Hello,

We sell ready-built aircraft to freestyle pilots and small film crews. We want a quadcopter on five-inch propellers that is flown through video goggles. It must also carry an action camera for the footage our customers keep. We expect to sell 250 a year.

It runs on our six-cell pack: 22.2 V, 76 x 32 x 46 mm, 200 g, XT60 plug. Each rotor must give 15 N in bursts. Ready to fly, but without the action camera, it may weigh 800 g. With propellers, pack and camera mount fitted it must go into a case pocket 340 x 300 mm and 140 mm deep.

Customers fit their own equipment, so please keep to the usual patterns:
- control boards on M3 at 30.5 mm square
- propellers with a 5 mm bore and M5 nut
- a 19 mm wide flight camera on M2 screws
- a 30 x 29 x 13 mm video transmitter on M2 at 20 mm square

The flight camera's tilt must adjust at least from 15 to 35 degrees upward. The action camera is 66.3 x 48.6 x 28.4 mm and weighs 130 g. Its mount must hold it in a 50 g forward stop, about 65 N. We also need a satellite receiver, 22 x 20 x 6 mm, and a loud buzzer for finding a lost craft.

It will crash every week, on grass, gravel and concrete, in dry weather. A pilot with hand tools must be able to replace whatever carries a motor without taking out the boards, and a damaged rotor without soldering. Landing on a flat surface must not scrape screw heads.

We understand that you machine, route, mould, cast and print in your own works, bend and weld sheet and tube, assemble electronics, and have regular suppliers for bearings, magnets, windings, fasteners, heat treatment and coatings. That should cover it.

Regards

## Design

Three loads govern. Each rotor pulls 15 N. The action camera pulls 0.13 kg x 50 x 9.81 = 64 N forward in a stop, so I take 65 N. The third is the weekly crash, which I can't put a number on, so whatever breaks must be quick to change.

**Four propellers round one camera**

A square motor pattern is the obvious start. With motors 160 mm apart both ways, five-inch propellers (63.5 mm radius) come within 80 - 63.5 = 16.5 mm of the centreline. The posts beside the flight camera have their outer flats at 16.5 mm, so the blades would have no clearance. I widen the pattern to 174 mm and shorten it to 145 mm, which keeps the diagonal near 226 mm. The blades now stay 23.5 mm from the centreline, 7 mm clear of those posts. Seen from above, the clear view from the lens opens from about 40 to 50 degrees each side. The swept area is 301 x 272 mm, inside the pocket.

The pack and the action camera both want the roof. The pack's top is 87 mm above the belly plate's underside. A camera mount on top of it would take the craft to nearly 160 mm, so the camera goes in front of the pack. The highest point is then the head of the camera cage's screw, 120 mm above the ground. The pack sits 18 mm behind the middle, which offsets part of the camera's weight forward.

**An arm that comes out alone**

A one-piece cross has fewer joints, but one broken arm means stripping the craft. I use four separate arms, clamped between a lower plate that runs forward and a main plate that runs aft. A four-tongued key locks their roots. Each arm has one outer screw and an open slot round a board-stack screw. Take the motor off the arm, remove the outer screw and slacken the stack screw, and the arm slides out while the boards stay. Turned over, the same arm serves the other side.

Carbon laminate would be the best sheet, but we don't stock it. I use phenolic laminate and accept a softer frame. At the outer screw the arm is 12 mm wide less a 3.2 mm hole, and 6 mm thick. Thrust gives 15 N x 80 mm / 53 mm³ = 23 MPa, against roughly 100 MPa for the laminate. With a modulus near 7 GPa the tip rises about 2 mm at full thrust, several times what carbon would allow. The flight controller's filters will have to be tuned for that.

All laminate pieces are routed: 6 mm for arms and key, 2.5 mm for the two clamping plates, 2 mm for the roof and camera cheeks. Inside corners have radii that small cutters can follow. Screws go into press nuts in the main plate, and aluminium washers spread the nine heads that clamp the arms and key.

The bay between main plate and roof is 25 mm. The board stack, on soft grommets with 6 mm between the boards, ends at its screw tips 23 mm above the main plate. A 20 mm bay would not close over it. The transmitter sits on a 9 mm seat, so the 4.4 mm battery leads run beneath it, and its top is 3 mm under the roof.

**A rotor held by one screw**

For 15 N from a disc of 0.0127 m², the ideal power is 15^1.5 / √(2 x 1.225 x 0.0127) = 330 W. A winding of 1850 rpm/V gives 5.2 mN m/A, so 40 A makes 0.2 N m. At 30,000 rpm that is 630 W, enough if the propeller reaches about 52% efficiency. In a hover with the action camera, each rotor carries about 2 N. Scaled from full thrust, that takes roughly 0.03 N m, well inside the 0.1 N m the motor can hold.

A complete bought motor would do the same work, but then spare rotors depend on its maker. I buy the wound stators, magnets, O-rings, screws and 4 x 9 x 4 bearings, and we turn and mill the rest. The foot and bell are 7075 aluminium, the flux ring is mild steel, and the shaft is hardened 420 stainless. The shaft slides in its bearings, and an M2.5 screw and washer at its lower end hold it. With the skid off, that screw releases the whole rotor and no lead is touched.

Two of the four motor screws clamp the foot directly to the arm. The other two also hold the guard and skid, so creep in the plastic can't loosen the motor. The tips of the 10 mm screws stop 1 mm under the coils. The skids reach 4.3 mm below the belly plate and the lowest screw head 2.65 mm, which leaves 1.65 mm on flat ground before the arms bend. About 12 N on each skid, six times its share of the weight, bends them that far. A printed pad 3.6 mm thick therefore runs under the belly plate, from the key to the nose, and touches first. The nose screw and double-sided tape hold it.

**Prints that don't stretch**

Guards, skids, mounts, the belly pad, the transmitter's seat and the two-piece camera cradle are eight shapes at 250 to 1,000 a year each. That is too few to repay a mould for each, so they are sintered in PA12. A rubbery print would grip by its stretch, but we don't print one. The side and tail mounts therefore grip the hexagon standoffs with crush ribs. The cradle is a cage with lips round the front and back of the camera, five sprung tongues and a bar across the top.

In a 50 g stop the pack pulls 98 N toward the cradle, too much to leave to its strap and rubber pad, and a lithium pack dented there can catch fire. The cradle base therefore has a smooth wall against the pack's front face, 3 mm thick, as wide as the pack and 37 mm up its 46 mm height. The push bends the wall's foot with 98 N x 23 mm = 2.3 N m. A plain wall would see 47 MPa there, about all that sintered PA12 bears. Two ribs in front of it bring the wall down to about 5 MPa and leave about 13 MPa in the base.

The satellite receiver lies in a tray at the tail, the buzzer on the left mount. The flight camera pivots between two cheeks on M2 screws. A second pair in arc slots clamps the tilt and stops it at 10 and 40 degrees.

**Current and wiring**

One board drives all four motors, with three 20 AWG leads on top of each arm. Four motors at 40 A draw 160 A in bursts. The XT60 takes 180 A in bursts but only 60 A steadily, so the firmware holds the mean to 60 A. The plug is tied to a post on the tail mount, clear of the blades, and a pull on it doesn't reach the solder pads. There is no fuse: the radio disarms the motors and the plug isolates.

**Order of building**

The main plate gets its nuts and standoffs, then lies upside down in a nest. Four pins through its 20 mm pattern line up the arms and lower plate. The belly pad goes on under the nose screw. Motors, guards and skids follow. The motor leads are soldered while the speed controller lies open, and the flight controller goes on top. Then come the transmitter, mounts, flight camera, roof and cradle. Propellers and pack go on last.

**Check against the brief**

- Thrust, 15 N a rotor: to be tested on a stand. The power is there on paper.
- Mass, 800 g: met. My budget says 640 g, and the pieces as drawn come nearer 700 g.
- Case pocket, 340 x 300 x 140 mm: met at 301 x 272 x 120 mm.
- Pack, board, propeller, camera and transmitter fits: met. Boards sit on M3 at 30.5 mm square, propellers on an M5 shaft, the flight camera on M2 between cheeks 19 mm apart, the transmitter on M2 at 20 mm square. The roof takes the 76 x 32 mm pack, and the cage leaves the action camera 0.4 mm play, which its tongues take up.
- Flight camera tilt, 15 to 35 degrees: met, 10 to 40.
- Action camera at 50 g: to be tested. The front lip takes most of the load, and the tipping loads each cradle screw with about 65 N x 32 mm / (2 x 13.8 mm) = 75 N. The base bears the pack's 98 N in the same stop, so its stress under both must be worked out first.
- Satellite receiver and buzzer: met, with a 22.4 x 20.4 mm tray and a buzzer rated 110 dB.
- Arm changed with the boards in place, rotor changed without soldering: met.
- Screw heads clear on a flat surface: met in a level landing, with about 1.4 mm at rest, once the arms have sagged under the weight. From about 5 N on each skid, two and a half times its share of the weight, the belly pad takes the landing and keeps the heads 0.95 mm off the ground. Only a blow on one side or the tail, with more than 30 N on each of two skids, can still bring an outer head down. To close that gap, the pad must reach out past those heads or the skids must be deeper. On gravel they will scrape.

Weak spots remain. The phenolic frame will break in crashes that carbon would survive, so two spare arms go in the box with each craft, and we stock more. Whether it stands weekly crashes isn't shown: it needs drop tests on concrete, and if arms fail too often, they must be cut from bought-in carbon. Sideways and to the rear, only the strap and a rubber pad hold the pack. A crash harder than 50 g can still crush it against its wall and start a fire. This hazard stays open: before release the pack needs side and rear stops and a padded front wall. The motors are open to grit, so rotors must come out for cleaning after a crash on gravel. Rotors need two-plane balancing to G2.5, and we have no machine for it, so that step needs a supplier.

design.py (build123d, millimetres) builds the pieces and their assembly, and ends with product, the parts list, where each made piece names the folder of its shop programs. Its other words: bodies: what moves as one, the first standing still; joins: how the copies of a body hold; joints: a tree, each at 0 in the pose drawn; holds_by: the pair that keeps a setting, or hand, or load; stops: copies that meet at the end of a range; cables: drawn only; order: each copy with the way it comes from, and how far; show: about six seconds of the product at work; yearly: how many are made in a year; spec: the ratings, loads, sizes and flows of such a product; drives: what moves each axis; tools: tool points with their payload; balances: it walks, flies, swims or balances. Part 1 of 2:

FILE: design.py
"""Five-inch squashed-X freestyle quadcopter with digital HD video.

Pieces are drawn in the craft's own axes (x forward, y left, z up from the underside of the lower plate)."""
import math

from build123d import *


# ---- Frame
MOTOR_X, MOTOR_Y = 72.5, 87
PLATE_T, TOP_T, ARM_T, CHEEK_T = 2.5, 2, 6, 2  # plate thicknesses
BAY_H = 25
ARM_Z = PLATE_T
MAIN_Z = ARM_Z + ARM_T
DECK_Z = MAIN_Z + PLATE_T
TOP_Z = DECK_Z + BAY_H
ROOF_Z = TOP_Z + TOP_T
EDGE_BREAK = 0.5
M3_CLEAR, M2_CLEAR, NUT_HOLE = 3.2, 2.2, 4.2
STACK, SMALL_STACK, ARM_BOLTS = 30.5, 20, 47.5  # square patterns
NOSE_BOLT = (28.5, 0)
FRONT_POST, MID_POST, REAR_POST = (78, 14), (30, 14.5), (-81, 10.7)
VIDEO_X, VIDEO_HOLES = -53.5, 20
CAMERA_W = 19
CHEEK_Y = (CAMERA_W + CHEEK_T) / 2
CHEEK_TABS = [(52.5, 5), (69.5, 3)]  # middle, length
TAB_SLOT_W = 2.2
ARM_ANGLE = math.degrees(math.atan2(MOTOR_Y - ARM_BOLTS / 2, MOTOR_X - ARM_BOLTS / 2))
ARM_W, ROOT_W, KEY_HALF = 10, 12, 8
MOTOR_BOLT_R, SHAFT_RELIEF = 8, 6.5  # 16 x 16 motor foot: four M3 on a 16 mm circle

# Outlines are corners (x, y, radius), for the left half where the piece is symmetric.
LOWER_OUTLINE = [(76.5, 0, 14), (83, 11.5, 3), (82.3, 18, 4), (67, 18, 30), (55, 16.4, 30), (40, 18.5, 30), (29.8, 21.5, 2.5), (29.6, 25.9, 5),
                 (23.75, 31.75, 5.6), (0, 8, 18.5), (-23.75, 31.75, 5.6), (-31.75, 23.75, 5.6), (-8, 0, 19)]
LOWER_WINDOWS = [[(46, 8.3, 1.1), (46, 11.2, 1.1), (26, 11.3, 2), (17.6, 3.6, 1.1), (23.6, 3.9, 2), (27.8, 7.3, 2)],
                 [(71, 3.6, 1.1), (63, 6.7, 3), (45.5, 8, 1.1), (61, 1, 2)],
                 [(74, 3.5, 1.1), (78.2, 8.8, 1.1), (74, 9, 1.1)]]
LOWER_DIAMOND = [(51.5, 0, 1.1), (43, 3.2, 2), (33.5, 0, 1.1)]
MAIN_OUTLINE = [(33, 0, 10), (34.5, 10, 5), (34.5, 18.5, 3), (29.8, 21.5, 2.5), (29.6, 25.9, 5), (23.75, 31.75, 5.6), (0, 8, 26), (-23.75, 31.75, 5.6),
                (-31.5, 24, 5), (-47, 15.2, 20), (-65, 16, 30), (-76.5, 20, 8), (-86.5, 16, 6), (-88, 8, 3), (-83.5, 3.3, 2), (-80, 3.3, 2), (-76.8, 0, 1.5)]
MAIN_WINDOW = [(-34, 5.2, 1.1), (-50, 7.6, 6), (-62, 7.6, 1.1), (-47, 1.8, 4)]
MAIN_KITE = [(-54, 0, 1.1), (-67, 5.8, 1.2), (-72.3, 0, 1.5)]
VIDEO_SLOTS = [(-46.5, 8.6), (-65.5, 9.4)]  # middle, length
TAIL_SLOT_X, TAIL_SLOT_L = -85, 5.5
TOP_OUTLINE = [(72, 0, 12), (73.5, 8.5, 2), (82.5, 10, 3.5), (82.5, 18, 3.8), (67, 18, 30), (52, 16.4, 30), (30, 19.5, 12), (18, 16, 10), (-22, 16, 6),
               (-30, 19.8, 6), (-45, 15, 20), (-68, 15, 30), (-85.5, 16, 4), (-85.5, 6.5, 3), (-78, 5, 3), (-75, 0, 4)]
TOP_WINDOWS = [[(66, 0, 2), (52, 6.5, 2), (36, 0, 2)], [(24, 0, 2), (12, 9, 2), (-2, 0, 2)],
               [(-22, 0, 2), (-36, 8, 2), (-48, 0, 2)], [(-52, 0, 2), (-63, 8, 2), (-71, 0, 2)]]
ARM_TIP = [(10.4, 0, 1.5), (17.2, 6.4, 1), (17.7, 12.2, 1), (12.1, 14.7, 1), (6, 11.6, 4), (-4.6, 14.5, 12.5), (-12.5, ARM_W / 2, 6), (-66, ARM_W / 2, 20)]
ARM_ROOT = [(35, ROOT_W / 2, 12), (KEY_HALF + 0.1, ROOT_W / 2, 1.2), (KEY_HALF + 0.1, 3, 1.2), (11, 0, 2)]
KEY_SIDE = [(KEY_HALF, -KEY_HALF, 1.5), (KEY_HALF, -2.95, 1.1), (10.85, 0, 2.1), (KEY_HALF, 2.95, 1.1)]
CHEEK_X = (46, 74.5)
CHEEK_WINDOW = [(49.5, 8, 1.2), (57.5, 17, 1.2), (49.5, 28, 1.2)]

# ---- Turned hardware
POST_AF, POST_FACE, POST_THREAD, POST_DRILLED, M3_CORE = 5, 4.8, 7.5, 10, 2.5  # hexagon bar
FRONT_POST_H = TOP_Z - PLATE_T
SPACER_D = 6
DRESS_D, DRESS_TOP_D, DRESS_H, DRESS_RIM, DRESS_FLOOR, DRESS_BORE = 9, 7, 2.6, 0.8, 1, 5.9
PRESS_NUT_H, NUT_PRESS = 1.5, 0.02
CHAMFER = 0.3

# ---- Motor 2207, heights from the underside of its base
BEARING_D, BEARING_W, SHAFT_D = 9, 4, 4  # bearing 684
SEAT_D, JOURNAL_D = BEARING_D - 0.01, SHAFT_D - 0.01  # N7 and g5: the rotor pulls out of its bearings
FOOT_D, FOOT_T, SHOULDER_D, TUBE_D, TUBE_TOP, STEP_D = 24, 4, 12, 11, 13.5, 8
SCALLOP_R, SCALLOP_AT = 5.5, 12.5
BEARING_Z = (1, TUBE_TOP - BEARING_W)
STATOR_D, STATOR_H, STATOR_Z, SLOTS, POLES = 22, 7, 6.3, 12, 14
TOOTH_W, YOKE_D = 2.1, 13.4
AIR_GAP, MAGNET_H, MAGNET_ARC = 0.2, 7.5, 20
MAGNET_Z = STATOR_Z + (STATOR_H - MAGNET_H) / 2
RING_D, RING_BORE, RING_Z, RING_H, RING_PRESS = 27.6, 25.2, 5.3, 9.7, 0.04
BELL_Z = RING_Z + RING_H
NOTCH_Z, NOTCH_ARC, FINGER_H = MAGNET_Z + MAGNET_H, MAGNET_ARC + 0.4, 1.5  # a seat for each magnet in the bell's spigot
BELL_RIM = NOTCH_Z - FINGER_H
BELL_CEILING, BELL_TOP, BELL_SEAT_D, BELL_INSIDE_D, BELL_BORE = 15.5, 19, 12, 23.6, 5.5
SPOKES, SERRATIONS, SERRATION_DEPTH = 6, 12, 0.3
BELL_WINDOW = [(5.6, -2.1, 1.2), (10.6, -5, 1.2), (12.1, 0, 10), (10.6, 5, 1.2), (5.6, 2.1, 1.2)]
COLLAR_D, COLLAR_Z, SHAFT_PRESS, SHAFT_TOP, PROP_THREAD = 7, TUBE_TOP + 0.8, 0.03, 33, 10
JOURNAL_R = 0.4
O_RING_BORE, O_RING_CORD = 3.8, 1  # stretched onto the journal, so that it stays there while the rotor goes in
END_THREAD, END_DRILLED, END_CORE = 5.5, 7.5, 2.05  # M2.5
END_WASHER_D, END_WASHER_T, END_WASHER_BORE = 5.6, 0.8, 2.7

# ---- Propeller, 5 x 3.6 inch
PROP_R, BLADES, HUB_D, HUB_H, PROP_BORE = 63.5, 3, 13, 7, 5.04
HUB_CORES, HUB_CORE_D, HUB_SKIN = 9, 1.7, 1.5
TRAILING_EDGE, BLADE_CAMBER = 0.2, 0.04
# radius, leading edge, trailing edge, height of the leading edge, pitch angle, thickness; the blade cones up, so that its own pull bears the thrust
BLADE_ROWS = [(4, -2.9, 3.9, 4.4, 26, 2.6), (10, -4.8, 7.2, 5.4, 26, 2.2), (19, -5.9, 10.2, 6.3, 26, 1.6), (29, -5.6, 10, 6, 23.5, 1.3), (40, -4.9, 9, 5.4, 19.5, 1.05),
              (50, -4.4, 7.4, 4.9, 16, 0.85), (57, -3.9, 5.6, 4.6, 14.5, 0.7), (61, -3.5, 3.9, 4.4, 13.5, 0.6), (62.7, -2.9, 2.4, 4.3, 13, 0.5), (PROP_R - 0.1, -1.9, 0.9, 4.1, 13, 0.4)]
# x and y signs, hand seen from above, angle at which the first blade stands
ROTORS = {"rear right": (-1, -1, "CW", 8.5), "front right": (1, -1, "CCW", 40), "front left": (1, 1, "CW", 87.5), "rear left": (-1, 1, "CCW", -8)}

# ---- Prints
FIT = 0.2
GUARD_R, GUARD_FLOOR = 14.6, 1.2
GUARD_PRONGS = [(12.7, 0, 1), (18.9, 5.7, 1), (19.6, 13.4, 0.8), (12, 16.7, 1), (2, 11.5, 0), (0, 0, 0)]
SKID_D, SKID_H, SKID_RIM, SKID_TOP_D, SKID_HOLE, SKID_COUNTERBORE, SKID_PILOT = 22.4, 5.6, 1.6, 8.4, 5, 6.2, 4.8
BELLY_X, BELLY_W, BELLY_T, BELLY_FLOOR = (-11, 78), 16, 3.6, 1  # thicker than the screw heads are deep, thinner than the skids
SQUEEZE, CRUSH_RIB_D = 0.04, 1.2
SLEEVE_D, SLEEVE_AF, SLEEVE_H = 8.4, POST_AF + 0.3, BAY_H + SQUEEZE
EAR_Z, EAR_T, EAR_IN, EAR_SLIT_Y, EAR_SLIT_W = 20, 3, 24.7, 31, 1.2
STRUT_X, STRUT_T = 10.5, 5
EAR_OUTLINE = [(0, 39.6, 0), (5.6, 39.6, 4), (13.4, 25.6, 1), (21, 28.5, 2), (26, 27, 3), (32.5, 15.5, 0), (28, 13, 0), (23.5, 22.3, 2), (12, 22.3, 1), (9, EAR_IN, 1), (0, EAR_IN, 0)]
TAIL_X, TAIL_W, TAIL_FRONT, TAIL_H, TAIL_FLOOR, TAIL_GAP = -116, 25, -89.5, 9, 1.4, 16
GPS_SIZE, GPS_X = (20, 22, 6), -104
TAIL_DRAINS = (-107.8, 9.4)
MAST_FOOT, MAST_TILT, MAST_LEAN, MAST_D, MAST_DEPTH, MAST_WEB = (-88.8, 9.4, 26), 15, 3, 3, 9, 4
FERRULE_D, FERRULE_H = 3.6, 1.5  # the antenna's foot
SADDLE_D, MAST_TIE_H = 6, 3.2
PLUG_POST_X, PLUG_POST_H, PLUG_FLARE_H, PLUG_WALL, PLUG_LEDGE, PLUG_TIE_H = -86.2, 13, 13, 1.8, 1.2, 6
TIE_W, TIE_T = 2.8, 1
SEAT_H, SEAT_FLOOR, SEAT_PEG_X = 9, 1.2, -49.6
LUG_Y, LUG_Z, LUG_D, EYE_D, BEAM_FOOT = 23, ROOF_Z + 6.5, 9, 7, 17
LUG_X = (38, 49, 60.5, 68)  # rear lug, eye, front lug
CRADLE_BASE_T, CRADLE_RIB_W = 3, 4
PACK_WALL_T, PACK_WALL_H, PACK_RIB_Y, PACK_RIB_W = 3, 40, 9.4, 3.6
CRADLE_BASE_OUTLINE = [(72, 0, 12), (73.5, 8.5, 2), (82.5, 10, 3.5), (82.5, 18, 3.8), (55, 16.4, 30), (25.5, 19, 4), (25.5, 0, 0)]
CRADLE_DECK = [(68.5, 0, 0), (68.5, 27.7, 1), (59, 36.3, 2), (39, 36.3, 2), (39, 0, 0)]
CRADLE_PORT = [(41, 28.4, 1.5), (53, 28.4, 1.5), (50, 33.3, 1.5), (41, 33.3, 1.5)]
CRADLE_Z, CRADLE_DECK_T, CRADLE_TILT, CRADLE_X, CRADLE_STRUT_Y = ROOF_Z + 10.5, 2.4, 25, 39, 26.5
ACTION_CAMERA, CAGE_PLAY = (66.3, 48.6, 28.4), 0.4
CAGE_W, CAGE_H, CAGE_D = (size + CAGE_PLAY for size in ACTION_CAMERA)
CAGE_WALL, CAGE_R, LIP_T, LIP_W, BOSS_D, BOSS_T = 2.6, 5.4, 2.4, 3.5, 7.6, 3
BAR_D, BAR_WALL = 5, 0.8
TONGUE_L, TONGUE_W, TONGUE_SLIT, TONGUE_PRELOAD, BUMP_L = 21, 12, 1, 0.6, 7

# ---- Electronics and supply
BOARD_T, BOARD_HOLE, GROMMET_D, GROMMET_FLANGE = 1.6, 4, 6, 3
GROMMET_H = BOARD_T + 2 * GROMMET_FLANGE
ESC_Z = DECK_Z + PRESS_NUT_H + GROMMET_FLANGE
FC_Z = ESC_Z + GROMMET_H
ESC_L, ESC_W, FC_L, FC_W, BOARD_R = 45.4, 44.8, 39, 39, 3
PHASE_X, PHASE_Y, PHASE_HOLE = (2.9, 8.7, 14.5), 20.6, 1.6
BATTERY_PAD, BATTERY_HOLE = (-25.6, 6.8), 3.4
CAP_X, CAP_D, CAP_L, CAP_PITCH, CAP_HOLE = -30.5, 10, 16, 5, 1
# JST SH sockets: the middle of each mouth, and the number of pins
ESC_SOCKET, FC_SOCKETS = ((22.2, 0), 8), {"esc": ((19, -4), 8), "radio": ((19, 6.5), 4), "video": ((-19, 6.5), 6), "gps": ((-19, -7.5), 4), "buzzer": ((-7, 19), 3)}
USB_X = 4
CAMERA_AT, CAMERA_TILT, TILT_RANGE, TILT_PIN = (66, 16), 25, 15, 5
VIDEO_SIZE, RADIO_SIZE, RADIO_X = (30, 29, 13), (11, 18, 4), 41
BUZZER_SIZE, BUZZER_AT = (20, 13, 10), (-21, 29)
DIPOLE_AT, DIPOLE_L = (2.5, -35), 47
PAD_SIZE, BATTERY_SIZE, BATTERY_X = (74, 30, 3), (76, 32, 46), -18
STRAP_W, STRAP_T, STRAP_X = 15, 1.2, -13
XT60_AT, XT60_SIZE, XT60_PITCH, XT60_H = (-96, -7.5, 44), (8.2, 15.8), 7.2, 16
LEAD_D, POWER_D, WIRE_D, COAX_D = 1.7, 4.4, 0.7, 1.2  # 20, 12 and 30 AWG

BATTERY_Z = ROOF_Z + PAD_SIZE[2]
VIDEO_Z = DECK_Z + SEAT_H
POSE = Location(Plane(origin=(0, 0, -TAIL_X), x_dir=(0, 0, 1), z_dir=(0, 1, 0)))
LOW = (Align.CENTER, Align.CENTER, Align.MIN)
HIGH = (Align.CENTER, Align.CENTER, Align.MAX)


# ---- Sketch helpers
def outline(corners, plane=Plane.XY):
    """A face from corners (x, y, radius), each rounded by a tangent arc."""
    points, turns = [Vector(x, y) for x, y, _ in corners], []
    for k, (here, (_, _, radius)) in enumerate(zip(points, corners)):
        back, on = (points[k - 1] - here).normalized(), (points[(k + 1) % len(points)] - here).normalized()
        half = math.radians(back.get_angle(on)) / 2
        if abs(half - math.pi / 2) > 1e-6:
            reach = radius / math.tan(half)
            turns.append((here + back * reach, here + (back + on).normalized() * radius * (1 / math.sin(half) - 1), here + on * reach))
    edges = []
    for (a, b, c), (after, _, _) in zip(turns, turns[1:] + turns[:1]):
        edges += [Edge.make_three_point_arc(a, b, c)] if (a - c).length > 1e-6 else []
        edges.append(Edge.make_line(c, after))
    face = Face(Wire(edges))
    return plane * (face if face.normal_at().Z > 0 else -face)


def section(points):
    """The half section (radius, z) of a round piece."""
    return outline([(*p, 0)[:3] for p in points], Plane.XZ)


def flipped(corners):
    return [(x, -y, r) for x, y, r in reversed(corners)]


def whole(half):
    """A symmetric outline from its left half."""
    return half + flipped([c for c in half if c[1]])


def turned(corners, angle, about=(0, 0)):
    c, s = math.cos(math.radians(angle)), math.sin(math.radians(angle))
    return [(about[0] + x * c - y * s, about[1] + x * s + y * c, *rest) for x, y, *rest in corners]


def square(side, x=0):
    return [(x + sx * side / 2, sy * side / 2) for sx, sy in ((-1, -1), (1, -1), (1, 1), (-1, 1))]


def pair(x, y):
    return [(x, -y), (x, y)]


CLAMP_BOLTS = square(ARM_BOLTS) + [(0, 0)]
SHORT_POSTS = pair(*MID_POST) + pair(-MID_POST[0], MID_POST[1]) + pair(*REAR_POST)
MOTOR_BOLTS = square(MOTOR_BOLT_R * math.sqrt(2))
HARD_BOLTS, SKID_BOLTS = MOTOR_BOLTS[::2], MOTOR_BOLTS[1::2]


def tab_slots():
    """Slots for the cheeks' tabs; their round ends lie beyond the tabs."""
    with BuildSketch(mode=Mode.PRIVATE) as slots:
        for x, length in CHEEK_TABS:
            with Locations(*pair(x, CHEEK_Y)):
                SlotCenterToCenter(length - 0.6, TAB_SLOT_W)
    return slots.sketch


# ---- Carbon
def make_lower_plate():
    with BuildPart() as plate:
        extrude(outline(whole(LOWER_OUTLINE)), PLATE_T)
        chamfer(plate.edges().group_by(Axis.Z)[0], EDGE_BREAK)
        for window in [*LOWER_WINDOWS, *map(flipped, LOWER_WINDOWS), whole(LOWER_DIAMOND)]:
            extrude(outline(window), PLATE_T, mode=Mode.SUBTRACT)
        extrude(tab_slots(), PLATE_T, mode=Mode.SUBTRACT)
        with Locations(*CLAMP_BOLTS, *square(STACK), *square(SMALL_STACK), NOSE_BOLT, *pair(*FRONT_POST)):
            Hole(M3_CLEAR / 2)
    return plate.part


def make_main_plate():
    with BuildPart() as plate:
        extrude(outline(whole(MAIN_OUTLINE)), PLATE_T)
        for window in (MAIN_WINDOW, flipped(MAIN_WINDOW), whole(MAIN_KITE)):
            extrude(outline(window), PLATE_T, mode=Mode.SUBTRACT)
        with BuildSketch():
            for x, length in VIDEO_SLOTS:
                with Locations(*pair(x, VIDEO_HOLES / 2)):
                    SlotOverall(length, M2_CLEAR)
            with Locations(*pair(TAIL_SLOT_X, REAR_POST[1])):
                SlotOverall(TAIL_SLOT_L, M2_CLEAR, rotation=90)
        extrude(amount=PLATE_T, mode=Mode.SUBTRACT)
        with Locations(*CLAMP_BOLTS, *square(STACK), NOSE_BOLT):
            Hole(NUT_HOLE / 2)
        with Locations(*SHORT_POSTS, *square(SMALL_STACK)):
            Hole(M3_CLEAR / 2)
    return plate.part


def make_top_plate():
    with BuildPart() as plate:
        extrude(outline(whole(TOP_OUTLINE)), TOP_T)
        chamfer(plate.edges().group_by(Axis.Z)[-1], EDGE_BREAK)
        for window in TOP_WINDOWS:
            extrude(outline(whole(window)), TOP_T, mode=Mode.SUBTRACT)
        extrude(tab_slots(), TOP_T, mode=Mode.SUBTRACT)
        with Locations(*SHORT_POSTS, *pair(*FRONT_POST)):
            Hole(M3_CLEAR / 2)
    return plate.part


def make_arm():
    """The front left arm. Turned over, it serves the other hand. Its slotted root slides off the slackened stack screw, so the boards stay in place."""
    tip, root = turned(flipped(ARM_TIP[1:]) + ARM_TIP, ARM_ANGLE, (MOTOR_X, MOTOR_Y)), turned(whole(ARM_ROOT), 45)
    with BuildPart() as arm:
        extrude(outline(tip + root), ARM_T)
        with BuildSketch():
            SlotCenterPoint((0, 0), (STACK / 2, STACK / 2), M3_CLEAR)
        extrude(amount=ARM_T, mode=Mode.SUBTRACT)
        with Locations((ARM_BOLTS / 2, ARM_BOLTS / 2), *turned(MOTOR_BOLTS, ARM_ANGLE, (MOTOR_X, MOTOR_Y))):
            Hole(M3_CLEAR / 2)
        with Locations((MOTOR_X, MOTOR_Y)):
            Hole(SHAFT_RELIEF / 2)
    return arm.part


def make_arm_key():
    """Its four tongues lock the arm roots against each other."""
    with BuildPart() as key:
        extrude(outline([c for angle in (45, 135, 225, 315) for c in turned(KEY_SIDE, angle)]), ARM_T)
        Hole(M3_CLEAR / 2)
    return key.part


def make_camera_cheek():
    """Drawn flat: its y is the craft's z. The screw in the arc slot ends the camera's tilt, and clamps it."""
    rear, front = CHEEK_X
    with BuildPart() as cheek:
        extrude(outline([(rear, PLATE_T, 1), (front, PLATE_T, 1), (front, TOP_Z, 1), (rear, TOP_Z, 1)]), CHEEK_T)
        with BuildSketch() as tabs:
            for x, length in CHEEK_TABS:
                with Locations((x, ROOF_Z / 2)):
                    Rectangle(length, ROOF_Z - 2 * FIT)
            chamfer(tabs.vertices(), EDGE_BREAK)
        extrude(amount=CHEEK_T)
        with Locations(*[(x + side * (length / 2 + 1.1), z) for x, length in CHEEK_TABS for side in (-1, 1) for z in (PLATE_T, TOP_Z)]):
            Hole(1.1)  # corner reliefs
        extrude(outline(CHEEK_WINDOW), CHEEK_T, mode=Mode.SUBTRACT)
        with Locations(CAMERA_AT):
            Hole(M2_CLEAR / 2)
        swing = TILT_RANGE - math.degrees((M2_CLEAR - 2) / 2 / TILT_PIN)
        with BuildSketch():
            with BuildLine(mode=Mode.PRIVATE):
                path = CenterArc(CAMERA_AT, TILT_PIN, CAMERA_TILT - 90 - swing, 2 * swing)
            SlotArc(path, M2_CLEAR)
        extrude(amount=CHEEK_T, mode=Mode.SUBTRACT)
    return cheek.part


# ---- Turned hardware
def post(height):
    """A spanner, or the sleeve of a mount, holds it by its flats while a screw is turned."""
    point = M3_CORE / 2 / math.tan(math.radians(59))
    end = [(0, POST_DRILLED + point), (M3_CORE / 2, POST_DRILLED), (M3_CORE / 2, POST_THREAD), (1.5, POST_THREAD), (1.5, 0), (POST_FACE / 2, 0), (POST_FACE / 2 + 0.6, 0.6)]
    with BuildPart() as standoff:
        revolve(section(end + [(x, height - z) for x, z in reversed(end)]), Axis.Z)
        with BuildSketch():
            RegularPolygon(POST_AF / 2, 6, major_radius=False)
        extrude(amount=height, mode=Mode.INTERSECT)
    return standoff.part


def make_standoff():
    return post(BAY_H)


def make_front_standoff():
    return post(FRONT_POST_H)


def make_nose_spacer():
    with BuildPart() as spacer:
        Cylinder(SPACER_D / 2, ARM_T, align=LOW)
        Hole(M3_CLEAR / 2)
    return spacer.part


def make_dress_washer():
    with BuildPart() as washer:
        revolve(section([(M3_CLEAR / 2, 0), (DRESS_D / 2, 0), (DRESS_D / 2, DRESS_RIM), (DRESS_TOP_D / 2, DRESS_H),
                         (DRESS_BORE / 2, DRESS_H), (DRESS_BORE / 2, DRESS_FLOOR), (M3_CLEAR / 2, DRESS_FLOOR)]), Axis.Z)
    return washer.part


# ---- Motor; its -x points along the arm to the body
def make_motor_base():
    seat, step, lower, upper = SEAT_D / 2, STEP_D / 2, BEARING_Z[0] + BEARING_W, BEARING_Z[1]
    with BuildPart() as base:
        revolve(section([(seat + CHAMFER, 0), (FOOT_D / 2, 0), (FOOT_D / 2, FOOT_T - 1), (FOOT_D / 2 - 1, FOOT_T), (SHOULDER_D / 2, FOOT_T), (SHOULDER_D / 2, STATOR_Z),
                         (TUBE_D / 2, STATOR_Z), (TUBE_D / 2, TUBE_TOP - CHAMFER), (TUBE_D / 2 - CHAMFER, TUBE_TOP), (seat + CHAMFER, TUBE_TOP), (seat, TUBE_TOP - CHAMFER),
                         (seat, upper), (step, upper), (step, lower), (seat, lower), (seat, CHAMFER)]), Axis.Z)
        with PolarLocations(SCALLOP_AT, 4):
            Hole(SCALLOP_R)
        with Locations(*MOTOR_BOLTS):
            Hole(1.5)  # M3
    return base.part


BELL_OUTSIDE = [(BELL_SEAT_D / 2, BELL_TOP), (RING_D / 2 - 1.3, BELL_Z + 1.9), (RING_D / 2, BELL_Z + 0.8)]


def make_bell():
    """The spigot centres the flux ring; its fingers space the magnets, which stop on the floors between them."""
    spigot, bore, inside = (RING_BORE + RING_PRESS) / 2, BELL_BORE / 2, BELL_INSIDE_D / 2
    with BuildPart() as bell:
        revolve(section([(bore, BELL_TOP), *BELL_OUTSIDE, (RING_D / 2, BELL_Z), (spigot, BELL_Z), (spigot, BELL_RIM + CHAMFER), (spigot - CHAMFER, BELL_RIM),
                         (inside, BELL_RIM), (inside, BELL_CEILING - 1), (inside - 1, BELL_CEILING), (bore + CHAMFER, BELL_CEILING), (bore, BELL_CEILING + CHAMFER)]), Axis.Z)
        with BuildSketch():
            with PolarLocations(0, POLES):
                Polygon((0, 0), *[turned([(RING_D / 2, 0)], side * NOTCH_ARC / 2)[0] for side in (-1, 1)], align=None)
            Circle(inside - 1, mode=Mode.SUBTRACT)
        extrude(amount=NOTCH_Z, mode=Mode.SUBTRACT)
        for k in range(SPOKES):
            extrude(outline(turned(BELL_WINDOW, k * 360 / SPOKES)), BELL_TOP, mode=Mode.SUBTRACT)
        with Locations((0, 0, BELL_TOP)), PolarLocations(0, SERRATIONS // 2, angular_range=180):  # serrations that bite into the propeller's hub
            Box(BELL_SEAT_D + 4, *[SERRATION_DEPTH * math.sqrt(2)] * 2, rotation=(45, 0, 0), mode=Mode.SUBTRACT)
    return bell.part


def make_flux_ring():
    with BuildPart() as ring:
        Cylinder(RING_D / 2, RING_H, align=LOW)
        Hole(RING_BORE / 2)
        chamfer(ring.edges().filter_by(GeomType.CIRCLE).sort_by(SortBy.RADIUS)[:2].sort_by(Axis.Z)[0], CHAMFER)  # lead-in for the magnets
    return ring.part


def make_motor_shaft():
    foot, seat, point = BEARING_Z[0], (BELL_BORE + SHAFT_PRESS) / 2, END_CORE / 2 / math.tan(math.radians(59))
    with BuildPart() as shaft:
        revolve(section([(0, foot + END_DRILLED + point), (END_CORE / 2, foot + END_DRILLED), (END_CORE / 2, foot + END_THREAD), (1.25, foot + END_THREAD), (1.25, foot),
                         (JOURNAL_D / 2 - CHAMFER, foot), (JOURNAL_D / 2, foot + CHAMFER), (JOURNAL_D / 2, COLLAR_Z, JOURNAL_R), (COLLAR_D / 2, COLLAR_Z), (COLLAR_D / 2, BELL_CEILING),
                         (seat, BELL_CEILING), (seat, BELL_TOP - 0.7), (2.5, BELL_TOP - 0.2), (2.5, SHAFT_TOP - 0.6), (1.9, SHAFT_TOP), (0, SHAFT_TOP)]), Axis.Z)
    return shaft.part


def make_shaft_washer():
    with BuildPart() as washer:
        Cylinder(END_WASHER_D / 2, END_WASHER_T, align=LOW)
        Hole(END_WASHER_BORE / 2)
    return washer.part


def make_stator_core():
    with BuildPart() as core:
        with BuildSketch(Plane.XY.offset(STATOR_Z)):
            Circle(STATOR_D / 2)
            Circle(STATOR_D / 2 - 0.7, mode=Mode.SUBTRACT)
            with PolarLocations(STATOR_D / 2, SLOTS, 180 / SLOTS):
                Rectangle(3, 1.4, mode=Mode.SUBTRACT)
            with PolarLocations(8.5, SLOTS):
                Rectangle(4.4, TOOTH_W)
            Circle(YOKE_D / 2)
            Circle(TUBE_D / 2 + 0.02, mode=Mode.SUBTRACT)
        extrude(amount=STATOR_H)
    return core.part


def make_stator_winding():
    """Twelve coils, the ring of their links, and three tails for the leads."""
    with BuildPart() as winding:
        for k in range(SLOTS):
            across = Plane.YZ.rotated((0, 0, k * 360 / SLOTS))
            with BuildSketch(Plane(across.z_dir * 6.8 + Vector(0, 0, STATOR_Z + STATOR_H / 2), across.x_dir, across.z_dir)):
                RectangleRounded(3.4, STATOR_H + 2.6, 1.5)
                Rectangle(TOOTH_W, STATOR_H, mode=Mode.SUBTRACT)
            extrude(amount=3.3)
        with BuildSketch(Plane.XY.offset(STATOR_Z - 1)):
            Circle(7.6)
            Circle(6.4, mode=Mode.SUBTRACT)
        extrude(amount=0.8)
        with Locations(*[(-8.6, k * (LEAD_D + 0.1), 0.6) for k in (-1, 0, 1)]):
            Cylinder(0.6, STATOR_Z - 1.2, align=LOW)
        with Locations((-8.6, 0, STATOR_Z - 1.2)):
            Box(1.4, 5, 0.7, align=LOW)
    return winding.part


def make_magnet():
    inner, outer = STATOR_D / 2 + AIR_GAP, RING_BORE / 2 - 0.02
    with BuildPart() as magnet:
        revolve(section([(inner, 0), (outer, 0), (outer, MAGNET_H), (inner, MAGNET_H)]), Axis.Z, MAGNET_ARC)
    return magnet.part


def ring(outer, bore, height):
    with BuildPart() as part:
        Cylinder(outer / 2, height, align=LOW)
        Hole(bore / 2)
    return part.part


def make_bearing_outer():
    return ring(BEARING_D, 6, BEARING_W)


def make_bearing_inner():
    return ring(5.6, SHAFT_D, BEARING_W)


def make_o_ring():
    with BuildPart() as o_ring:
        Torus((O_RING_BORE + O_RING_CORD) / 2, O_RING_CORD / 2)
    return o_ring.part


# ---- Propellers, bought
def camber_point(row, s, hand, lift=0.0):
    """A point on a blade section's mean line; s runs from 0 at the leading edge to 1 at the trailing edge."""
    radius, lead, trail, z, angle, _ = row
    chord = trail - lead
    return Vector(radius, hand * (lead + s * chord), z - s * chord * math.tan(math.radians(angle)) + 4 * BLADE_CAMBER * chord * s * (1 - s) + lift)


def blade_section(row, hand):
    """An aerofoil with a round nose."""
    shape = [(0.03, 0.42), (0.12, 0.8), (0.33, 1), (0.6, 0.78), (0.82, 0.42), (1, 0)]  # place on the chord, share of the thickness
    back, face = ([camber_point(row, s, hand, side * (s * TRAILING_EDGE + share * (row[5] - s * TRAILING_EDGE)) / 2) for s, share in shape] for side in (1, -1))
    along = [math.sqrt(s) for s, _ in shape]
    skin = Edge.make_spline([*back[::-1], camber_point(row, 0, hand), *face], parameters=[*(-u for u in along[::-1]), 0, *along])
    return Face(Wire([skin, Edge.make_line(face[-1], back[-1])]))


def propeller(hand):
    """hand: 1 turns clockwise seen from above, -1 anticlockwise. The bore suits an M5 motor shaft."""
    with BuildPart(mode=Mode.PRIVATE) as blade:
        loft([blade_section(row, hand) for row in BLADE_ROWS])
    with BuildPart() as prop:
        Cylinder(HUB_D / 2, HUB_H, align=LOW)
        with PolarLocations(0, BLADES):
            add(blade.part)
        Hole(PROP_BORE / 2)
        with PolarLocations((PROP_BORE + HUB_D) / 4, HUB_CORES):
            Cylinder(HUB_CORE_D / 2, HUB_H - HUB_SKIN, align=LOW, mode=Mode.SUBTRACT)
    return prop.part


def make_propeller_cw():
    return propeller(1)


def make_propeller_ccw():
    return propeller(-1)


# ---- Prints
def make_motor_guard():
    """A shoe round the arm's forked tip, in the motor's axes; z = 0 is the underside of the arm."""
    with BuildPart() as guard:
        with BuildSketch(Plane.XY.offset(-GUARD_FLOOR)):
            Circle(GUARD_R)
            Polygon((0, 0), (20, -12), (20, 12), align=None, mode=Mode.SUBTRACT)
            add(outline(whole(GUARD_PRONGS)))
        extrude(amount=GUARD_FLOOR + ARM_T)
        with BuildSketch():
            add(outline(flipped(ARM_TIP[1:-1]) + ARM_TIP[:-1] + [(-20, ARM_W / 2, 0), (-20, -ARM_W / 2, 0)]))
            offset(amount=FIT)
            with Locations((-GUARD_R, 0)):
                Rectangle(8, ARM_W + 6)
        extrude(amount=ARM_T, mode=Mode.SUBTRACT)
        with Locations(*SKID_BOLTS):
            Hole(M3_CLEAR / 2 + 0.1)
        with Locations(*HARD_BOLTS):
            Hole(SKID_COUNTERBORE / 2)
        Hole(SHAFT_RELIEF / 2)
    return guard.part


def make_skid():
    """It lies dome down, and finds its place on the heads of the two motor screws."""
    with BuildPart() as skid:
        revolve(section([(SKID_HOLE / 2, 0), (SKID_D / 2, 0), (SKID_D / 2, SKID_RIM - 0.3), (SKID_D / 2 - 3.6, SKID_H - 1.2, 9), (SKID_TOP_D / 2, SKID_H, 2), (SKID_HOLE / 2, SKID_H)]), Axis.Z)
        with Locations(*[(x, y, SKID_H) for x, y in MOTOR_BOLTS]):
            CounterBoreHole(M3_CLEAR / 2 + 0.1, SKID_COUNTERBORE / 2, SKID_H - SKID_RIM)
        with Locations(*[(x, -y) for x, y in HARD_BOLTS]):
            Hole(SKID_PILOT / 2)
    return skid.part


def make_belly_pad():
    """It meets flat ground before the screw heads do. The nose screw holds it, and the middle washer keeps it from turning."""
    rear, front = BELLY_X
    with BuildPart() as pad:
        with BuildSketch():
            with Locations(((rear + front) / 2, 0)):
                RectangleRounded(front - rear, BELLY_W, 5)
        extrude(amount=-BELLY_T)
        chamfer(pad.edges().group_by(Axis.Z)[0], EDGE_BREAK)
        with Locations((RADIO_X, 0, 0)):
            Box(TIE_W + 1, 2 * BELLY_W, 2 * (TIE_T + 2 * FIT), mode=Mode.SUBTRACT)  # way for the radio receiver's tie
        Hole(DRESS_D / 2 + FIT)
        with Locations((*NOSE_BOLT, -BELLY_FLOOR)):
            Hole(M3_CLEAR / 2 + 0.1)
            Cylinder(SKID_COUNTERBORE / 2, BELLY_T, align=HIGH, mode=Mode.SUBTRACT)
    return pad.part


def sleeve_bore():
    """The room for a standoff: a hexagon that keeps it from turning, with three crush ribs and a lead-in from below."""
    with BuildPart(mode=Mode.PRIVATE) as bore:
        with BuildSketch():
            RegularPolygon(SLEEVE_AF / 2, 6, major_radius=False)
            with PolarLocations((POST_AF + CRUSH_RIB_D) / 2 - SQUEEZE, 3, 90):
                Circle(CRUSH_RIB_D / 2, mode=Mode.SUBTRACT)
        extrude(amount=SLEEVE_H)
        Cone(SLEEVE_AF / 2 + 0.5, POST_AF / 2 - 0.2, 0.85, align=LOW)
    return bore.part


def make_side_mount():
    """The left ear, on two sleeves over the middle standoffs. Its cross slit takes a lead or an antenna; the USB plug passes between its struts."""
    posts = [(side * MID_POST[0], MID_POST[1]) for side in (-1, 1)]
    with BuildPart() as mount:
        extrude(outline(EAR_OUTLINE[1:-1] + [(-x, y, r) for x, y, r in reversed(EAR_OUTLINE[1:-1])], Plane.XY.offset(EAR_Z)), STRUT_T)
        with Locations((0, EAR_SLIT_Y, EAR_Z + EAR_T)):
            Box(2 * STRUT_X, 30, STRUT_T, align=LOW, mode=Mode.SUBTRACT)
        with Locations(*[(x, y, DECK_Z) for x, y in posts]):
            Cylinder(SLEEVE_D / 2, SLEEVE_H, align=LOW)
            add(sleeve_bore(), mode=Mode.SUBTRACT)
        with BuildSketch(Plane.XY.offset(EAR_Z)):
            with Locations((0, EAR_SLIT_Y)):
                SlotOverall(9, EAR_SLIT_W)
                Circle(1.5)
            with Locations((0, EAR_SLIT_Y + 1.5)):
                SlotOverall(9.5, EAR_SLIT_W, rotation=90)
            with Locations((0, EAR_SLIT_Y + 4.5)):
                Circle(1.3)
        extrude(amount=EAR_T, mode=Mode.SUBTRACT)
    return mount.part


MAST = Location(MAST_FOOT, (MAST_LEAN, -MAST_TILT, 0))


def plug_post_section():
    """A corner that the XT60 plug lies in; the plug's keyed end stands out to the right."""
    (x, y, _), (thick, wide) = XT60_AT, XT60_SIZE
    face, side = x + thick / 2, y + wide / 2
    return [(PLUG_POST_X, -TAIL_W / 2, 1), (PLUG_POST_X, side + PLUG_WALL, 1), (x, side + PLUG_WALL, 0.8), (x, side, 0), (face, side, 0), (face, -TAIL_W / 2, 0)]


def make_tail_mount():
    """A tray for the satellite receiver, a saddle for the video antenna and a post for the battery plug, on the rear standoffs."""
    length, width, _ = GPS_SIZE
    x, y = REAR_POST
    mouth = (MAST * Pos(0, 0, MAST_DEPTH - FIT)).position
    face, side, ledge = XT60_AT[0] + XT60_SIZE[0] / 2, XT60_AT[1] + XT60_SIZE[1] / 2 + PLUG_WALL, XT60_AT[2] - 2
    tie_way = ring(SADDLE_D + 2 * (TIE_T + 2 * FIT), SADDLE_D, TIE_W + 2 * FIT)
    with BuildPart(mode=Mode.PRIVATE) as post:
        stem = [(x, DECK_Z), (x, TOP_Z - 1), (PLUG_POST_X, TOP_Z - 1), (PLUG_POST_X, ledge), (face, ledge), (TAIL_FRONT, TOP_Z - 4), (TAIL_FRONT, DECK_Z)]
        extrude(outline([(*p, 0) for p in stem], Plane.XZ), TAIL_W, both=True)
        flare = [(-TAIL_W / 2, DECK_Z), (-TAIL_GAP / 2, DECK_Z), (-TAIL_GAP / 2, ledge - PLUG_FLARE_H), (side, ledge), (-TAIL_W / 2, ledge)]
        extrude(outline([(*p, 0) for p in flare], Plane.YZ), TAIL_X, mode=Mode.INTERSECT)
        extrude(outline(plug_post_section(), Plane.XY.offset(ledge)), PLUG_POST_H + 2)
        with Locations((face, XT60_AT[1], ledge)):
            Box(2 * PLUG_LEDGE, XT60_PITCH, 2, align=LOW)  # takes the push of plugging in
        with Locations(*[(PLUG_POST_X, XT60_AT[1] + 2, XT60_AT[2] + PLUG_TIE_H + z) for z in (-FIT - 1.2, TIE_W + FIT)]):
            Box(1.2, 10, 1.2, align=LOW)  # ridges beside the tie
    with BuildPart() as mount:
        with BuildSketch(Plane.XY.offset(DECK_Z)):
            add(outline(whole([(TAIL_FRONT, 0, 0), (TAIL_FRONT, TAIL_GAP / 2, 1), (REAR_POST[0], TAIL_GAP / 2, 0), (REAR_POST[0], TAIL_W / 2, 0), (TAIL_X, TAIL_W / 2, 2), (TAIL_X, 0, 0)])))
        extrude(amount=TAIL_H)
        with Locations((x, -y, DECK_Z), (x, y, DECK_Z)):
            Cylinder(SLEEVE_D / 2, SLEEVE_H, align=LOW)
        add(post.part)
        web = [(x, DECK_Z), (x, mouth.Z), (mouth.X, mouth.Z), (MAST_FOOT[0], MAST_FOOT[2]), (MAST_FOOT[0], DECK_Z)]
        extrude(outline([(*p, 0) for p in web], Plane.XZ.offset(-TAIL_GAP / 2 - MAST_WEB / 2)), MAST_WEB / 2, both=True)
        with Locations(MAST * Pos(0, 0, -5)):
            Cylinder(SADDLE_D / 2, MAST_DEPTH + 5, align=LOW)
        with Locations(MAST):
            Cylinder(MAST_D / 2, MAST_DEPTH, align=LOW, mode=Mode.SUBTRACT)
            Cylinder(FERRULE_D / 2 + FIT, FERRULE_H + 2 * FIT, align=LOW, mode=Mode.SUBTRACT)  # the ferrule lies under this shoulder
            Box(SADDLE_D, 2 * SADDLE_D, MAST_DEPTH, align=(Align.MAX, Align.CENTER, Align.MIN), mode=Mode.SUBTRACT)  # the antenna is laid in from behind
            with Locations((0, 0, MAST_TIE_H - FIT)):
                add(tie_way, mode=Mode.SUBTRACT)
            with Locations((0.3, -2, -0.6)):
                Box(2.6, 6, 4.4, mode=Mode.SUBTRACT)  # way for the coaxial lead and its plug
        with Locations((x, -y, DECK_Z), (x, y, DECK_Z)):
            add(sleeve_bore(), mode=Mode.SUBTRACT)
        with Locations((GPS_X, 0, DECK_Z + TAIL_FLOOR)):
            Box(length + 2 * FIT, width + 2 * FIT, TAIL_H, align=LOW, mode=Mode.SUBTRACT)
        with Locations((TAIL_FRONT - 2, 0, DECK_Z + TAIL_FLOOR)):
            Box(8, 12, TAIL_H - TAIL_FLOOR, align=LOW, mode=Mode.SUBTRACT)  # way for the receiver's plug
        with Locations(*[(x, y, DECK_Z) for x, y in pair(*TAIL_DRAINS)]):
            Cylinder(0.8, TAIL_FLOOR, align=LOW, mode=Mode.SUBTRACT)
    return mount.part


def make_video_seat():
    """Lifts the video unit over the battery leads. Two pegs find the main plate's slots."""
    with BuildPart() as seat:
        with BuildSketch(Plane.XY.offset(DECK_Z)):
            with Locations((VIDEO_X, 0)):
                RectangleRounded(28, 27, 3.5)
                RectangleRounded(13, 16, 2, mode=Mode.SUBTRACT)
        extrude(amount=SEAT_FLOOR)
        with Locations(*[(x, y, DECK_Z) for x, y in pair(SEAT_PEG_X, VIDEO_HOLES / 2)]):
            Cylinder(M2_CLEAR / 2 - FIT, 1.6, align=HIGH)
        chamfer(seat.edges().group_by(Axis.Z)[0], CHAMFER)
        with Locations(*[(x, y, DECK_Z) for x, y in square(VIDEO_HOLES, VIDEO_X)]):
            Cylinder(2.7, SEAT_H, align=LOW)
            Hole(M2_CLEAR / 2 + 0.1)
    return seat.part


def make_cradle_base():
    """The cradle is pinned to the ends of its cross beam, and bears on the beam and two ribs. The beam's ends sweep up, away from the propellers."""
    x0, x1, tip = LUG_X[1] + FIT, LUG_X[2] - FIT, LUG_Y + EYE_D / 2
    back, floor, top = BATTERY_X + BATTERY_SIZE[0] / 2 + FIT, ROOF_Z + CRADLE_BASE_T, ROOF_Z + PACK_WALL_H
    face = back + PACK_WALL_T
    end = [(BEAM_FOOT, ROOF_Z, 0), (tip, LUG_Z - 2.6, EYE_D / 2), (tip, CRADLE_Z, EYE_D / 2)]
    with BuildPart() as base:
        extrude(outline(whole(CRADLE_BASE_OUTLINE), Plane.XY.offset(ROOF_Z)), CRADLE_BASE_T)
        extrude(outline(end + [(-y, z, r) for y, z, r in reversed(end)], Plane.YZ.offset(x0)), x1 - x0)
        with Locations(*[(x, y, ROOF_Z) for x, y in pair((FRONT_POST[0] + MID_POST[0]) / 2, FRONT_POST[1] - 1)]):
            Box(FRONT_POST[0] - MID_POST[0] - 8, CRADLE_RIB_W, CRADLE_Z - ROOF_Z, align=LOW)
        # The wall that stops the pack, and its two ribs, which pass inside the screw heads
        extrude(outline([(back, ROOF_Z, 0), (27, ROOF_Z, 0), (27, floor, 0), (face, floor, 2), (face, top, 1), (back, top, 1.5)], Plane.XZ), BATTERY_SIZE[1] / 2, both=True)
        for y in (-PACK_RIB_Y, PACK_RIB_Y):
            extrude(outline([(face - 1, ROOF_Z, 0), (44, ROOF_Z, 0), (44, floor + 3, 0), (37.5, floor + 3, 0), (face, top - 3, 0), (face - 1, top - 3, 0)], Plane.XZ.offset(y)),
                    PACK_RIB_W / 2, both=True)
        extrude(outline(whole([(46, 0, 0), (46, 10, 3), (31, 7, 3), (31, 0, 0)]), Plane.XY.offset(ROOF_Z)), CRADLE_BASE_T, mode=Mode.SUBTRACT)
        with Locations(*[(x0, y, LUG_Z - FIT) for y in (-LUG_Y, LUG_Y)]):  # these holes lie low and the forks' high, so that the screws hold the deck down
            Cylinder(M3_CLEAR / 2 + 0.1, 3 * (x1 - x0), rotation=(0, 90, 0), mode=Mode.SUBTRACT)
        with Locations(*pair(*FRONT_POST), *pair(*MID_POST)):
            Hole(M3_CLEAR / 2 + 0.1)
    return base.part


# The cage's axes: x across the craft, y up from its floor, z the way the camera looks, from its rear lip
LOOK = Vector(1, 0, 0).rotate(Axis.Y, -CRADLE_TILT)
CAGE = Location(Plane((CRADLE_X, 0, CRADLE_Z + 0.4), x_dir=(0, 1, 0), z_dir=LOOK)) * Pos(0, CAGE_WALL, LIP_T)
CAGE_SCREW_Y = CAGE_H + BAR_D / 2


def cage():
    """The action camera drops in from above, between lips that run all round its front and back, and a bar across the top shuts it in.
    Five tongues press it on the front lip, the left wall and that bar, with about 10 N each."""
    outer, middle, peak = CAGE_W / 2 + CAGE_WALL, CAGE_D / 2, TONGUE_L - BUMP_L / 2
    # Each tongue's root: x along it, z toward the camera
    floor = [Plane((side * 2.5, 0, middle + 1), x_dir=(side, 0, 0), z_dir=(0, 1, 0)) for side in (-1, 1)]
    wall = [Plane((-CAGE_W / 2, CAGE_H / 2 + peak, middle), x_dir=(0, -1, 0), z_dir=(1, 0, 0))]
    rear = [Plane((side * 18, LIP_W, 0), x_dir=(0, 1, 0), z_dir=(0, 0, 1)) for side in (-1, 1)]
    with BuildPart(mode=Mode.PRIVATE) as band:
        extrude(outline([(outer, -CAGE_WALL, CAGE_R + CAGE_WALL), (outer, CAGE_H + CAGE_WALL, 2), (-outer, CAGE_H + CAGE_WALL, 2), (-outer, -CAGE_WALL, CAGE_R + CAGE_WALL)],
                        Plane.XY.offset(-LIP_T)), CAGE_D + 2 * LIP_T)
        with Locations((0, CAGE_SCREW_Y, middle)):
            Cylinder(BOSS_D / 2, CAGE_D + 2 * BOSS_T)
            Hole(M3_CLEAR / 2 + 0.1)
        extrude(outline([(CAGE_W / 2, 0, CAGE_R), (CAGE_W / 2, 2 * CAGE_H, 0), (-CAGE_W / 2, 2 * CAGE_H, 0), (-CAGE_W / 2, 0, CAGE_R)]), CAGE_D, mode=Mode.SUBTRACT)
        with BuildSketch(Plane.XY.offset(middle)):
            with Locations((0, CAGE_H / 2)):
                RectangleRounded(CAGE_W - 2 * LIP_W, CAGE_H - 2 * LIP_W, 5)
        extrude(amount=CAGE_D, both=True, mode=Mode.SUBTRACT)
        with BuildSketch(Plane((0, CAGE_H / 2, middle), x_dir=(0, 1, 0), z_dir=(1, 0, 0))):  # window for the door
            RectangleRounded(28, 16, 6)
        extrude(amount=CAGE_W, mode=Mode.SUBTRACT)
        for root in floor + wall:
            with BuildSketch(root):
                Rectangle(TONGUE_L + TONGUE_SLIT, TONGUE_W + 2 * TONGUE_SLIT, align=(Align.MIN, Align.CENTER))
            extrude(amount=-CAGE_WALL, mode=Mode.SUBTRACT)
        for root in floor + wall + rear:
            thick = LIP_T if root in rear else CAGE_WALL
            with BuildSketch(Plane(root.origin, root.x_dir, -root.y_dir)):
                with BuildLine():
                    Polyline((TONGUE_L - BUMP_L, 0), (0, 0), (0, -thick), (TONGUE_L, -thick), (TONGUE_L, 0))
                    ThreePointArc((TONGUE_L, 0), (peak, CAGE_PLAY + TONGUE_PRELOAD), (TONGUE_L - BUMP_L, 0))
                make_face()
            extrude(amount=TONGUE_W / 2, both=True)
    return band.part


def make_cradle():
    """The action camera's cage, tilted up on a deck with two forks."""
    toe = Vector(CRADLE_X, 0, CRADLE_Z + 1) + LOOK * (CAGE_D + LIP_T)
    with BuildPart() as cradle:
        extrude(outline(whole(CRADLE_DECK), Plane.XY.offset(CRADLE_Z)), CRADLE_DECK_T)
        for x0, x1 in (LUG_X[:2], LUG_X[2:]):
            with BuildSketch(Plane.YZ.offset(x0)):
                with Locations((-LUG_Y, LUG_Z), (LUG_Y, LUG_Z)):
                    Circle(LUG_D / 2)
                    Rectangle(LUG_D, CRADLE_Z + CRADLE_DECK_T - LUG_Z, align=(Align.CENTER, Align.MIN))
            extrude(amount=x1 - x0)
        for y in (-CRADLE_STRUT_Y, 0, CRADLE_STRUT_Y):
            extrude(outline([(CRADLE_X + 1, CRADLE_Z + 1, 0), (toe.X, CRADLE_Z + 1, 0), (toe.X, toe.Z + 0.6, 0)], Plane.XZ.offset(y)), 1.5, both=True)
        with Locations(CAGE):
            add(cage())
        extrude(outline(whole(CRADLE_DECK[:3] + [(0, CRADLE_DECK[2][1], 0), (0, 0, 0)])), 120, mode=Mode.INTERSECT)  # bevelled front corners
        extrude(outline(CRADLE_PORT, Plane.XY.offset(CRADLE_Z)), 16, mode=Mode.SUBTRACT)  # port for the camera's lead
        with Locations(*[(sum(LUG_X) / 4, y, LUG_Z + FIT) for y in (-LUG_Y, LUG_Y)]):
            Cylinder(M3_CLEAR / 2 + 0.1, 40, rotation=(0, 90, 0), mode=Mode.SUBTRACT)
    return cradle.part


def make_cage_bar():
    """A tube on the cage's screw; it takes the screw's pull off the walls."""
    return ring(BAR_D, BAR_D - 2 * BAR_WALL, CAGE_D)


def make_battery_pad():
    """It bears the pack on both sides of two screw heads, and keeps it off them."""
    length, width, thickness = PAD_SIZE
    with BuildPart() as pad:
        with BuildSketch():
            RectangleRounded(length, width, 4)
            with GridLocations(22, 0, 3, 1):
                SlotOverall(16, 8, mode=Mode.SUBTRACT)
            with Locations(*pair(-MID_POST[0] - BATTERY_X, MID_POST[1])):
                Circle(3.5, mode=Mode.SUBTRACT)
        extrude(amount=thickness)
    return pad.part


# ---- Boards
ESC_OUTLINE = whole([(ESC_L / 2, 0, 0), (ESC_L / 2, ESC_W / 2, BOARD_R), (-ESC_L / 2, ESC_W / 2, BOARD_R), (-ESC_L / 2, 9.8, 1), (BATTERY_PAD[0] - 3.6, 9.8, 1.5), (CAP_X - 3, 4, 2), (CAP_X - 3, 0, 0)])
FC_OUTLINE = [(sx * FC_L / 2, sy * FC_W / 2, BOARD_R) for sx, sy in square(2)]


def make_speed_controller():
    with BuildPart() as board:
        extrude(outline(ESC_OUTLINE), BOARD_T)
        with Locations(*pair(*BATTERY_PAD)):
            Hole(BATTERY_HOLE / 2)
        with Locations(*pair(CAP_X, CAP_PITCH / 2)):
            Hole(CAP_HOLE / 2)
        with Locations(*[place for x in PHASE_X for side in (-1, 1) for place in pair(side * x, PHASE_Y)]):
            Hole(PHASE_HOLE / 2)
        with Locations(*square(STACK)):
            Hole(BOARD_HOLE / 2)
    return board.part


def make_flight_controller():
    with BuildPart() as board:
        extrude(outline(FC_OUTLINE), BOARD_T)
        with Locations(*square(STACK)):
            Hole(BOARD_HOLE / 2)
    return board.part


# ---- Bought hardware
def make_button_screw(d, length):
    head, height, key = {3: (5.7, 1.65, 2), 2.5: (4.7, 1.4, 1.5)}[d]
    with BuildPart() as screw:
        revolve(section([(0, -length), (0.38 * d, -length), (d / 2, 0.12 * d - length), (d / 2, 0), (head / 2, 0), (head / 2, 0.15 * height),
                         (0.38 * head, 0.8 * height, 0.35 * head), (0.22 * head, height), (0, height)]), Axis.Z)
        with BuildSketch(Plane.XY.offset(height)):
            RegularPolygon(key / 2, 6, major_radius=False)
        extrude(amount=-0.65 * height, mode=Mode.SUBTRACT)
    return screw.part


def make_cap_screw(d, length):
    head, key = {2: (3.8, 1.5), 3: (5.5, 2.5)}[d]
    with BuildPart() as screw:
        revolve(section([(0, -length), (0.38 * d, -length), (d / 2, 0.12 * d - length), (d / 2, 0), (head / 2, 0), (head / 2, 0.9 * d), (head / 2 - 0.08 * d, d), (0, d)]), Axis.Z)
        with BuildSketch(Plane.XY.offset(d)):
            RegularPolygon(key / 2, 6, major_radius=False)
        extrude(amount=-0.55 * d, mode=Mode.SUBTRACT)
    return screw.part


def make_press_nut():
    with BuildPart() as nut:
        Cylinder(6.3 / 2, PRESS_NUT_H, align=LOW)
        Cylinder((NUT_HOLE + NUT_PRESS) / 2, 0.9, align=HIGH)
        Hole(1.5)
    return nut.part


def lock_nut(d, flats, hexagon, height, flange=0):
    with BuildPart() as nut:
        with BuildSketch():
            RegularPolygon(flats / 2, 6, major_radius=False)
        extrude(amount=hexagon)
        Cylinder(0.47 * flats, height, align=LOW)
        fillet(nut.edges().group_by(Axis.Z)[-1], 0.5)
        if flange:
            Cone(flange / 2, flange / 2 - 0.8, 1.1, align=LOW)
        Hole(d / 2)
    return nut.part

def make_lock_nut():
    return lock_nut(3, 5.5, 2.4, 4)


def make_propeller_nut():
    return lock_nut(5, 8, 4.7, 6.6, flange=11.5)


def make_grommet():
    bore, waist, rim = 1.5, BOARD_HOLE / 2, GROMMET_D / 2
    with BuildPart() as grommet:
        revolve(section([(bore, 0), (rim, 0, 0.4), (rim, GROMMET_FLANGE), (waist, GROMMET_FLANGE), (waist, GROMMET_FLANGE + BOARD_T),
                         (rim, GROMMET_FLANGE + BOARD_T), (rim, GROMMET_H, 0.4), (bore, GROMMET_H)]), Axis.Z)
    return grommet.part


# ---- Bought units
def make_camera():
    """19 mm camera; it looks along x, and pivots about y."""
    with BuildPart() as camera:
        with BuildSketch(Plane.YZ.offset(-7)):
            RectangleRounded(CAMERA_W, CAMERA_W, 2.5)
        extrude(amount=13)
        chamfer(camera.edges().group_by(Axis.X)[0] + camera.edges().group_by(Axis.X)[-1], 0.8)
        with Locations(*[(x, 0, CAMERA_W / 2) for x in (-4, -2, 0, 2)]):
            Box(0.8, 12, 0.8, mode=Mode.SUBTRACT)  # cooling grooves
        with Locations(*[(0, side * CAMERA_W / 2, z) for side in (-1, 1) for z in (0, -TILT_PIN)]):
            Cylinder(1, 8, rotation=(90, 0, 0), mode=Mode.SUBTRACT)
    return camera.part


def make_lens():
    with BuildPart() as lens:
        revolve(outline([(6, 0, 0), (6, 5.5, 0), (12, 5.5, 0), (13, 7, 0), (18.5, 7, 0.6), (18.5, 5, 0), (18, 4.6, 0), (19, 2.4, 6), (19, 0, 0)]), Axis.X)
    return lens.part


def make_video_unit():
    length, width, height = VIDEO_SIZE
    with BuildPart() as unit:
        with BuildSketch():
            RectangleRounded(length, width, 3)
        extrude(amount=height)
        for z in (3.2, 8.4):  # seams between its heat sinks and boards
            with BuildSketch(Plane.XY.offset(z)):
                Rectangle(length + 2, width + 2)
                RectangleRounded(length - 1, width - 1, 2.5, mode=Mode.SUBTRACT)
            extrude(amount=1.2, mode=Mode.SUBTRACT)
        with Locations(*[(0, y, height) for y in range(-9, 10, 3)]):
            Box(14, 1.2, 1.2, mode=Mode.SUBTRACT)  # fins
        with BuildSketch(Plane.XZ.offset(-width / 2)):
            with Locations((0, 6.4)):
                SlotOverall(8.4, 2.6)  # USB-C
        extrude(amount=6, mode=Mode.SUBTRACT)
        with Locations(*square(VIDEO_HOLES)):
            Cylinder(1, 6, align=LOW, mode=Mode.SUBTRACT)
    return unit.part


def block(size, radius):
    with BuildPart() as part:
        Box(*size, align=LOW)
        fillet(part.edges(), radius)
    return part.part


def make_radio_receiver():
    return block(RADIO_SIZE, 0.8)


def make_satellite_receiver():
    length, width, height = GPS_SIZE
    with BuildPart() as unit:
        Box(length, width, height - 2, align=LOW)
        with BuildSketch():
            RectangleRounded(18, 18, 1.5)  # patch antenna
        extrude(amount=height)
        with Locations((length / 2 + 2.5, 0, 0)):
            Box(7, 11.6, 3, align=LOW)  # socket and plug
    return unit.part


def make_buzzer():
    length, width, height = BUZZER_SIZE
    with BuildPart() as buzzer:
        with BuildSketch():
            RectangleRounded(length, width, 2.5)
        extrude(amount=height - 4)
        with Locations((-3, 0, 0)):
            Cylinder(5.5, height, align=LOW)
        with Locations((-3, 0, height)):
            Hole(1, 2)
    return buzzer.part


def make_video_antenna():
    with BuildPart() as antenna:
        revolve(section([(0, 0), (MAST_D / 2, 0), (FERRULE_D / 2, 0.7), (FERRULE_D / 2, FERRULE_H), (MAST_D / 2, FERRULE_H), (MAST_D / 2, 38), (4, 42), (4, 60, 2), (0, 60)]), Axis.Z)
    return antenna.part


def make_radio_antenna():
    with BuildPart() as antenna:
        Box(8, 3.6, 2.6, align=LOW)
        with Locations((0, 0, 1.3)):
            Cylinder(0.7, DIPOLE_L, rotation=(0, 90, 0))
    return antenna.part


def make_capacitor():
    with BuildPart() as capacitor:
        Cylinder(CAP_D / 2, CAP_L, align=LOW)
        fillet(capacitor.edges().filter_by(GeomType.CIRCLE), 0.6)
        with Locations(*pair(0, CAP_PITCH / 2)):
            Cylinder(0.3, BOARD_T + 1, align=HIGH)
    return capacitor.part


def make_battery():
    return block(BATTERY_SIZE, 2.5)


def xt60_section(inset):
    """The keyed outline of an XT60 connector."""
    x, y = (size / 2 - inset for size in XT60_SIZE)
    return outline([(x, y, 0.5), (-x, y, 0.5), (-x, 2.8 - y, 0.5), (2.8 - x, -y, 0.5), (x - 2.8, -y, 0.5), (x, 2.8 - y, 0.5)])


def make_power_plug():
    with BuildPart() as plug:
        extrude(xt60_section(0), XT60_H)
        extrude(Pos(0, 0, XT60_H - 7.5) * xt60_section(0.8), 7.5, mode=Mode.SUBTRACT)
        with Locations(*[(0, side * XT60_PITCH / 2, 1) for side in (-1, 1)]):
            Cylinder(1.75, XT60_H - 2, align=LOW)
    return plug.part


def make_battery_plug():
    with BuildPart() as plug:
        extrude(xt60_section(0), 8.5)
        extrude(xt60_section(0.8), -7.3)
        with Locations(*[(0, side * XT60_PITCH / 2, 0) for side in (-1, 1)]):
            Cylinder(1.75, 7.3, align=HIGH, mode=Mode.SUBTRACT)
    return plug.part


def band(width, height, thickness, length, radius, head):
    """A closed strap round a section of width x height that stands on z = 0, with its buckle on top."""
    with BuildPart() as strap:
        with BuildSketch(Plane.YZ):
            with Locations((0, height / 2)):
                RectangleRounded(width + 2 * thickness, height + 2 * thickness, radius + thickness)
                RectangleRounded(width, height, radius, mode=Mode.SUBTRACT)
        extrude(amount=length / 2, both=True)
        with Locations((0, width / 4, height)):
            Box(*head, align=LOW)
    return strap.part


def make_battery_strap():
    return band(BATTERY_SIZE[1], BATTERY_Z + BATTERY_SIZE[2] - TOP_Z, STRAP_T, STRAP_W, 0.1, (STRAP_W + 4, 8, 3))


def make_cable_tie():
    return band(RADIO_SIZE[1], PLATE_T + RADIO_SIZE[2], TIE_T, TIE_W, 0.5, (4.4, 4.4, 3.6))
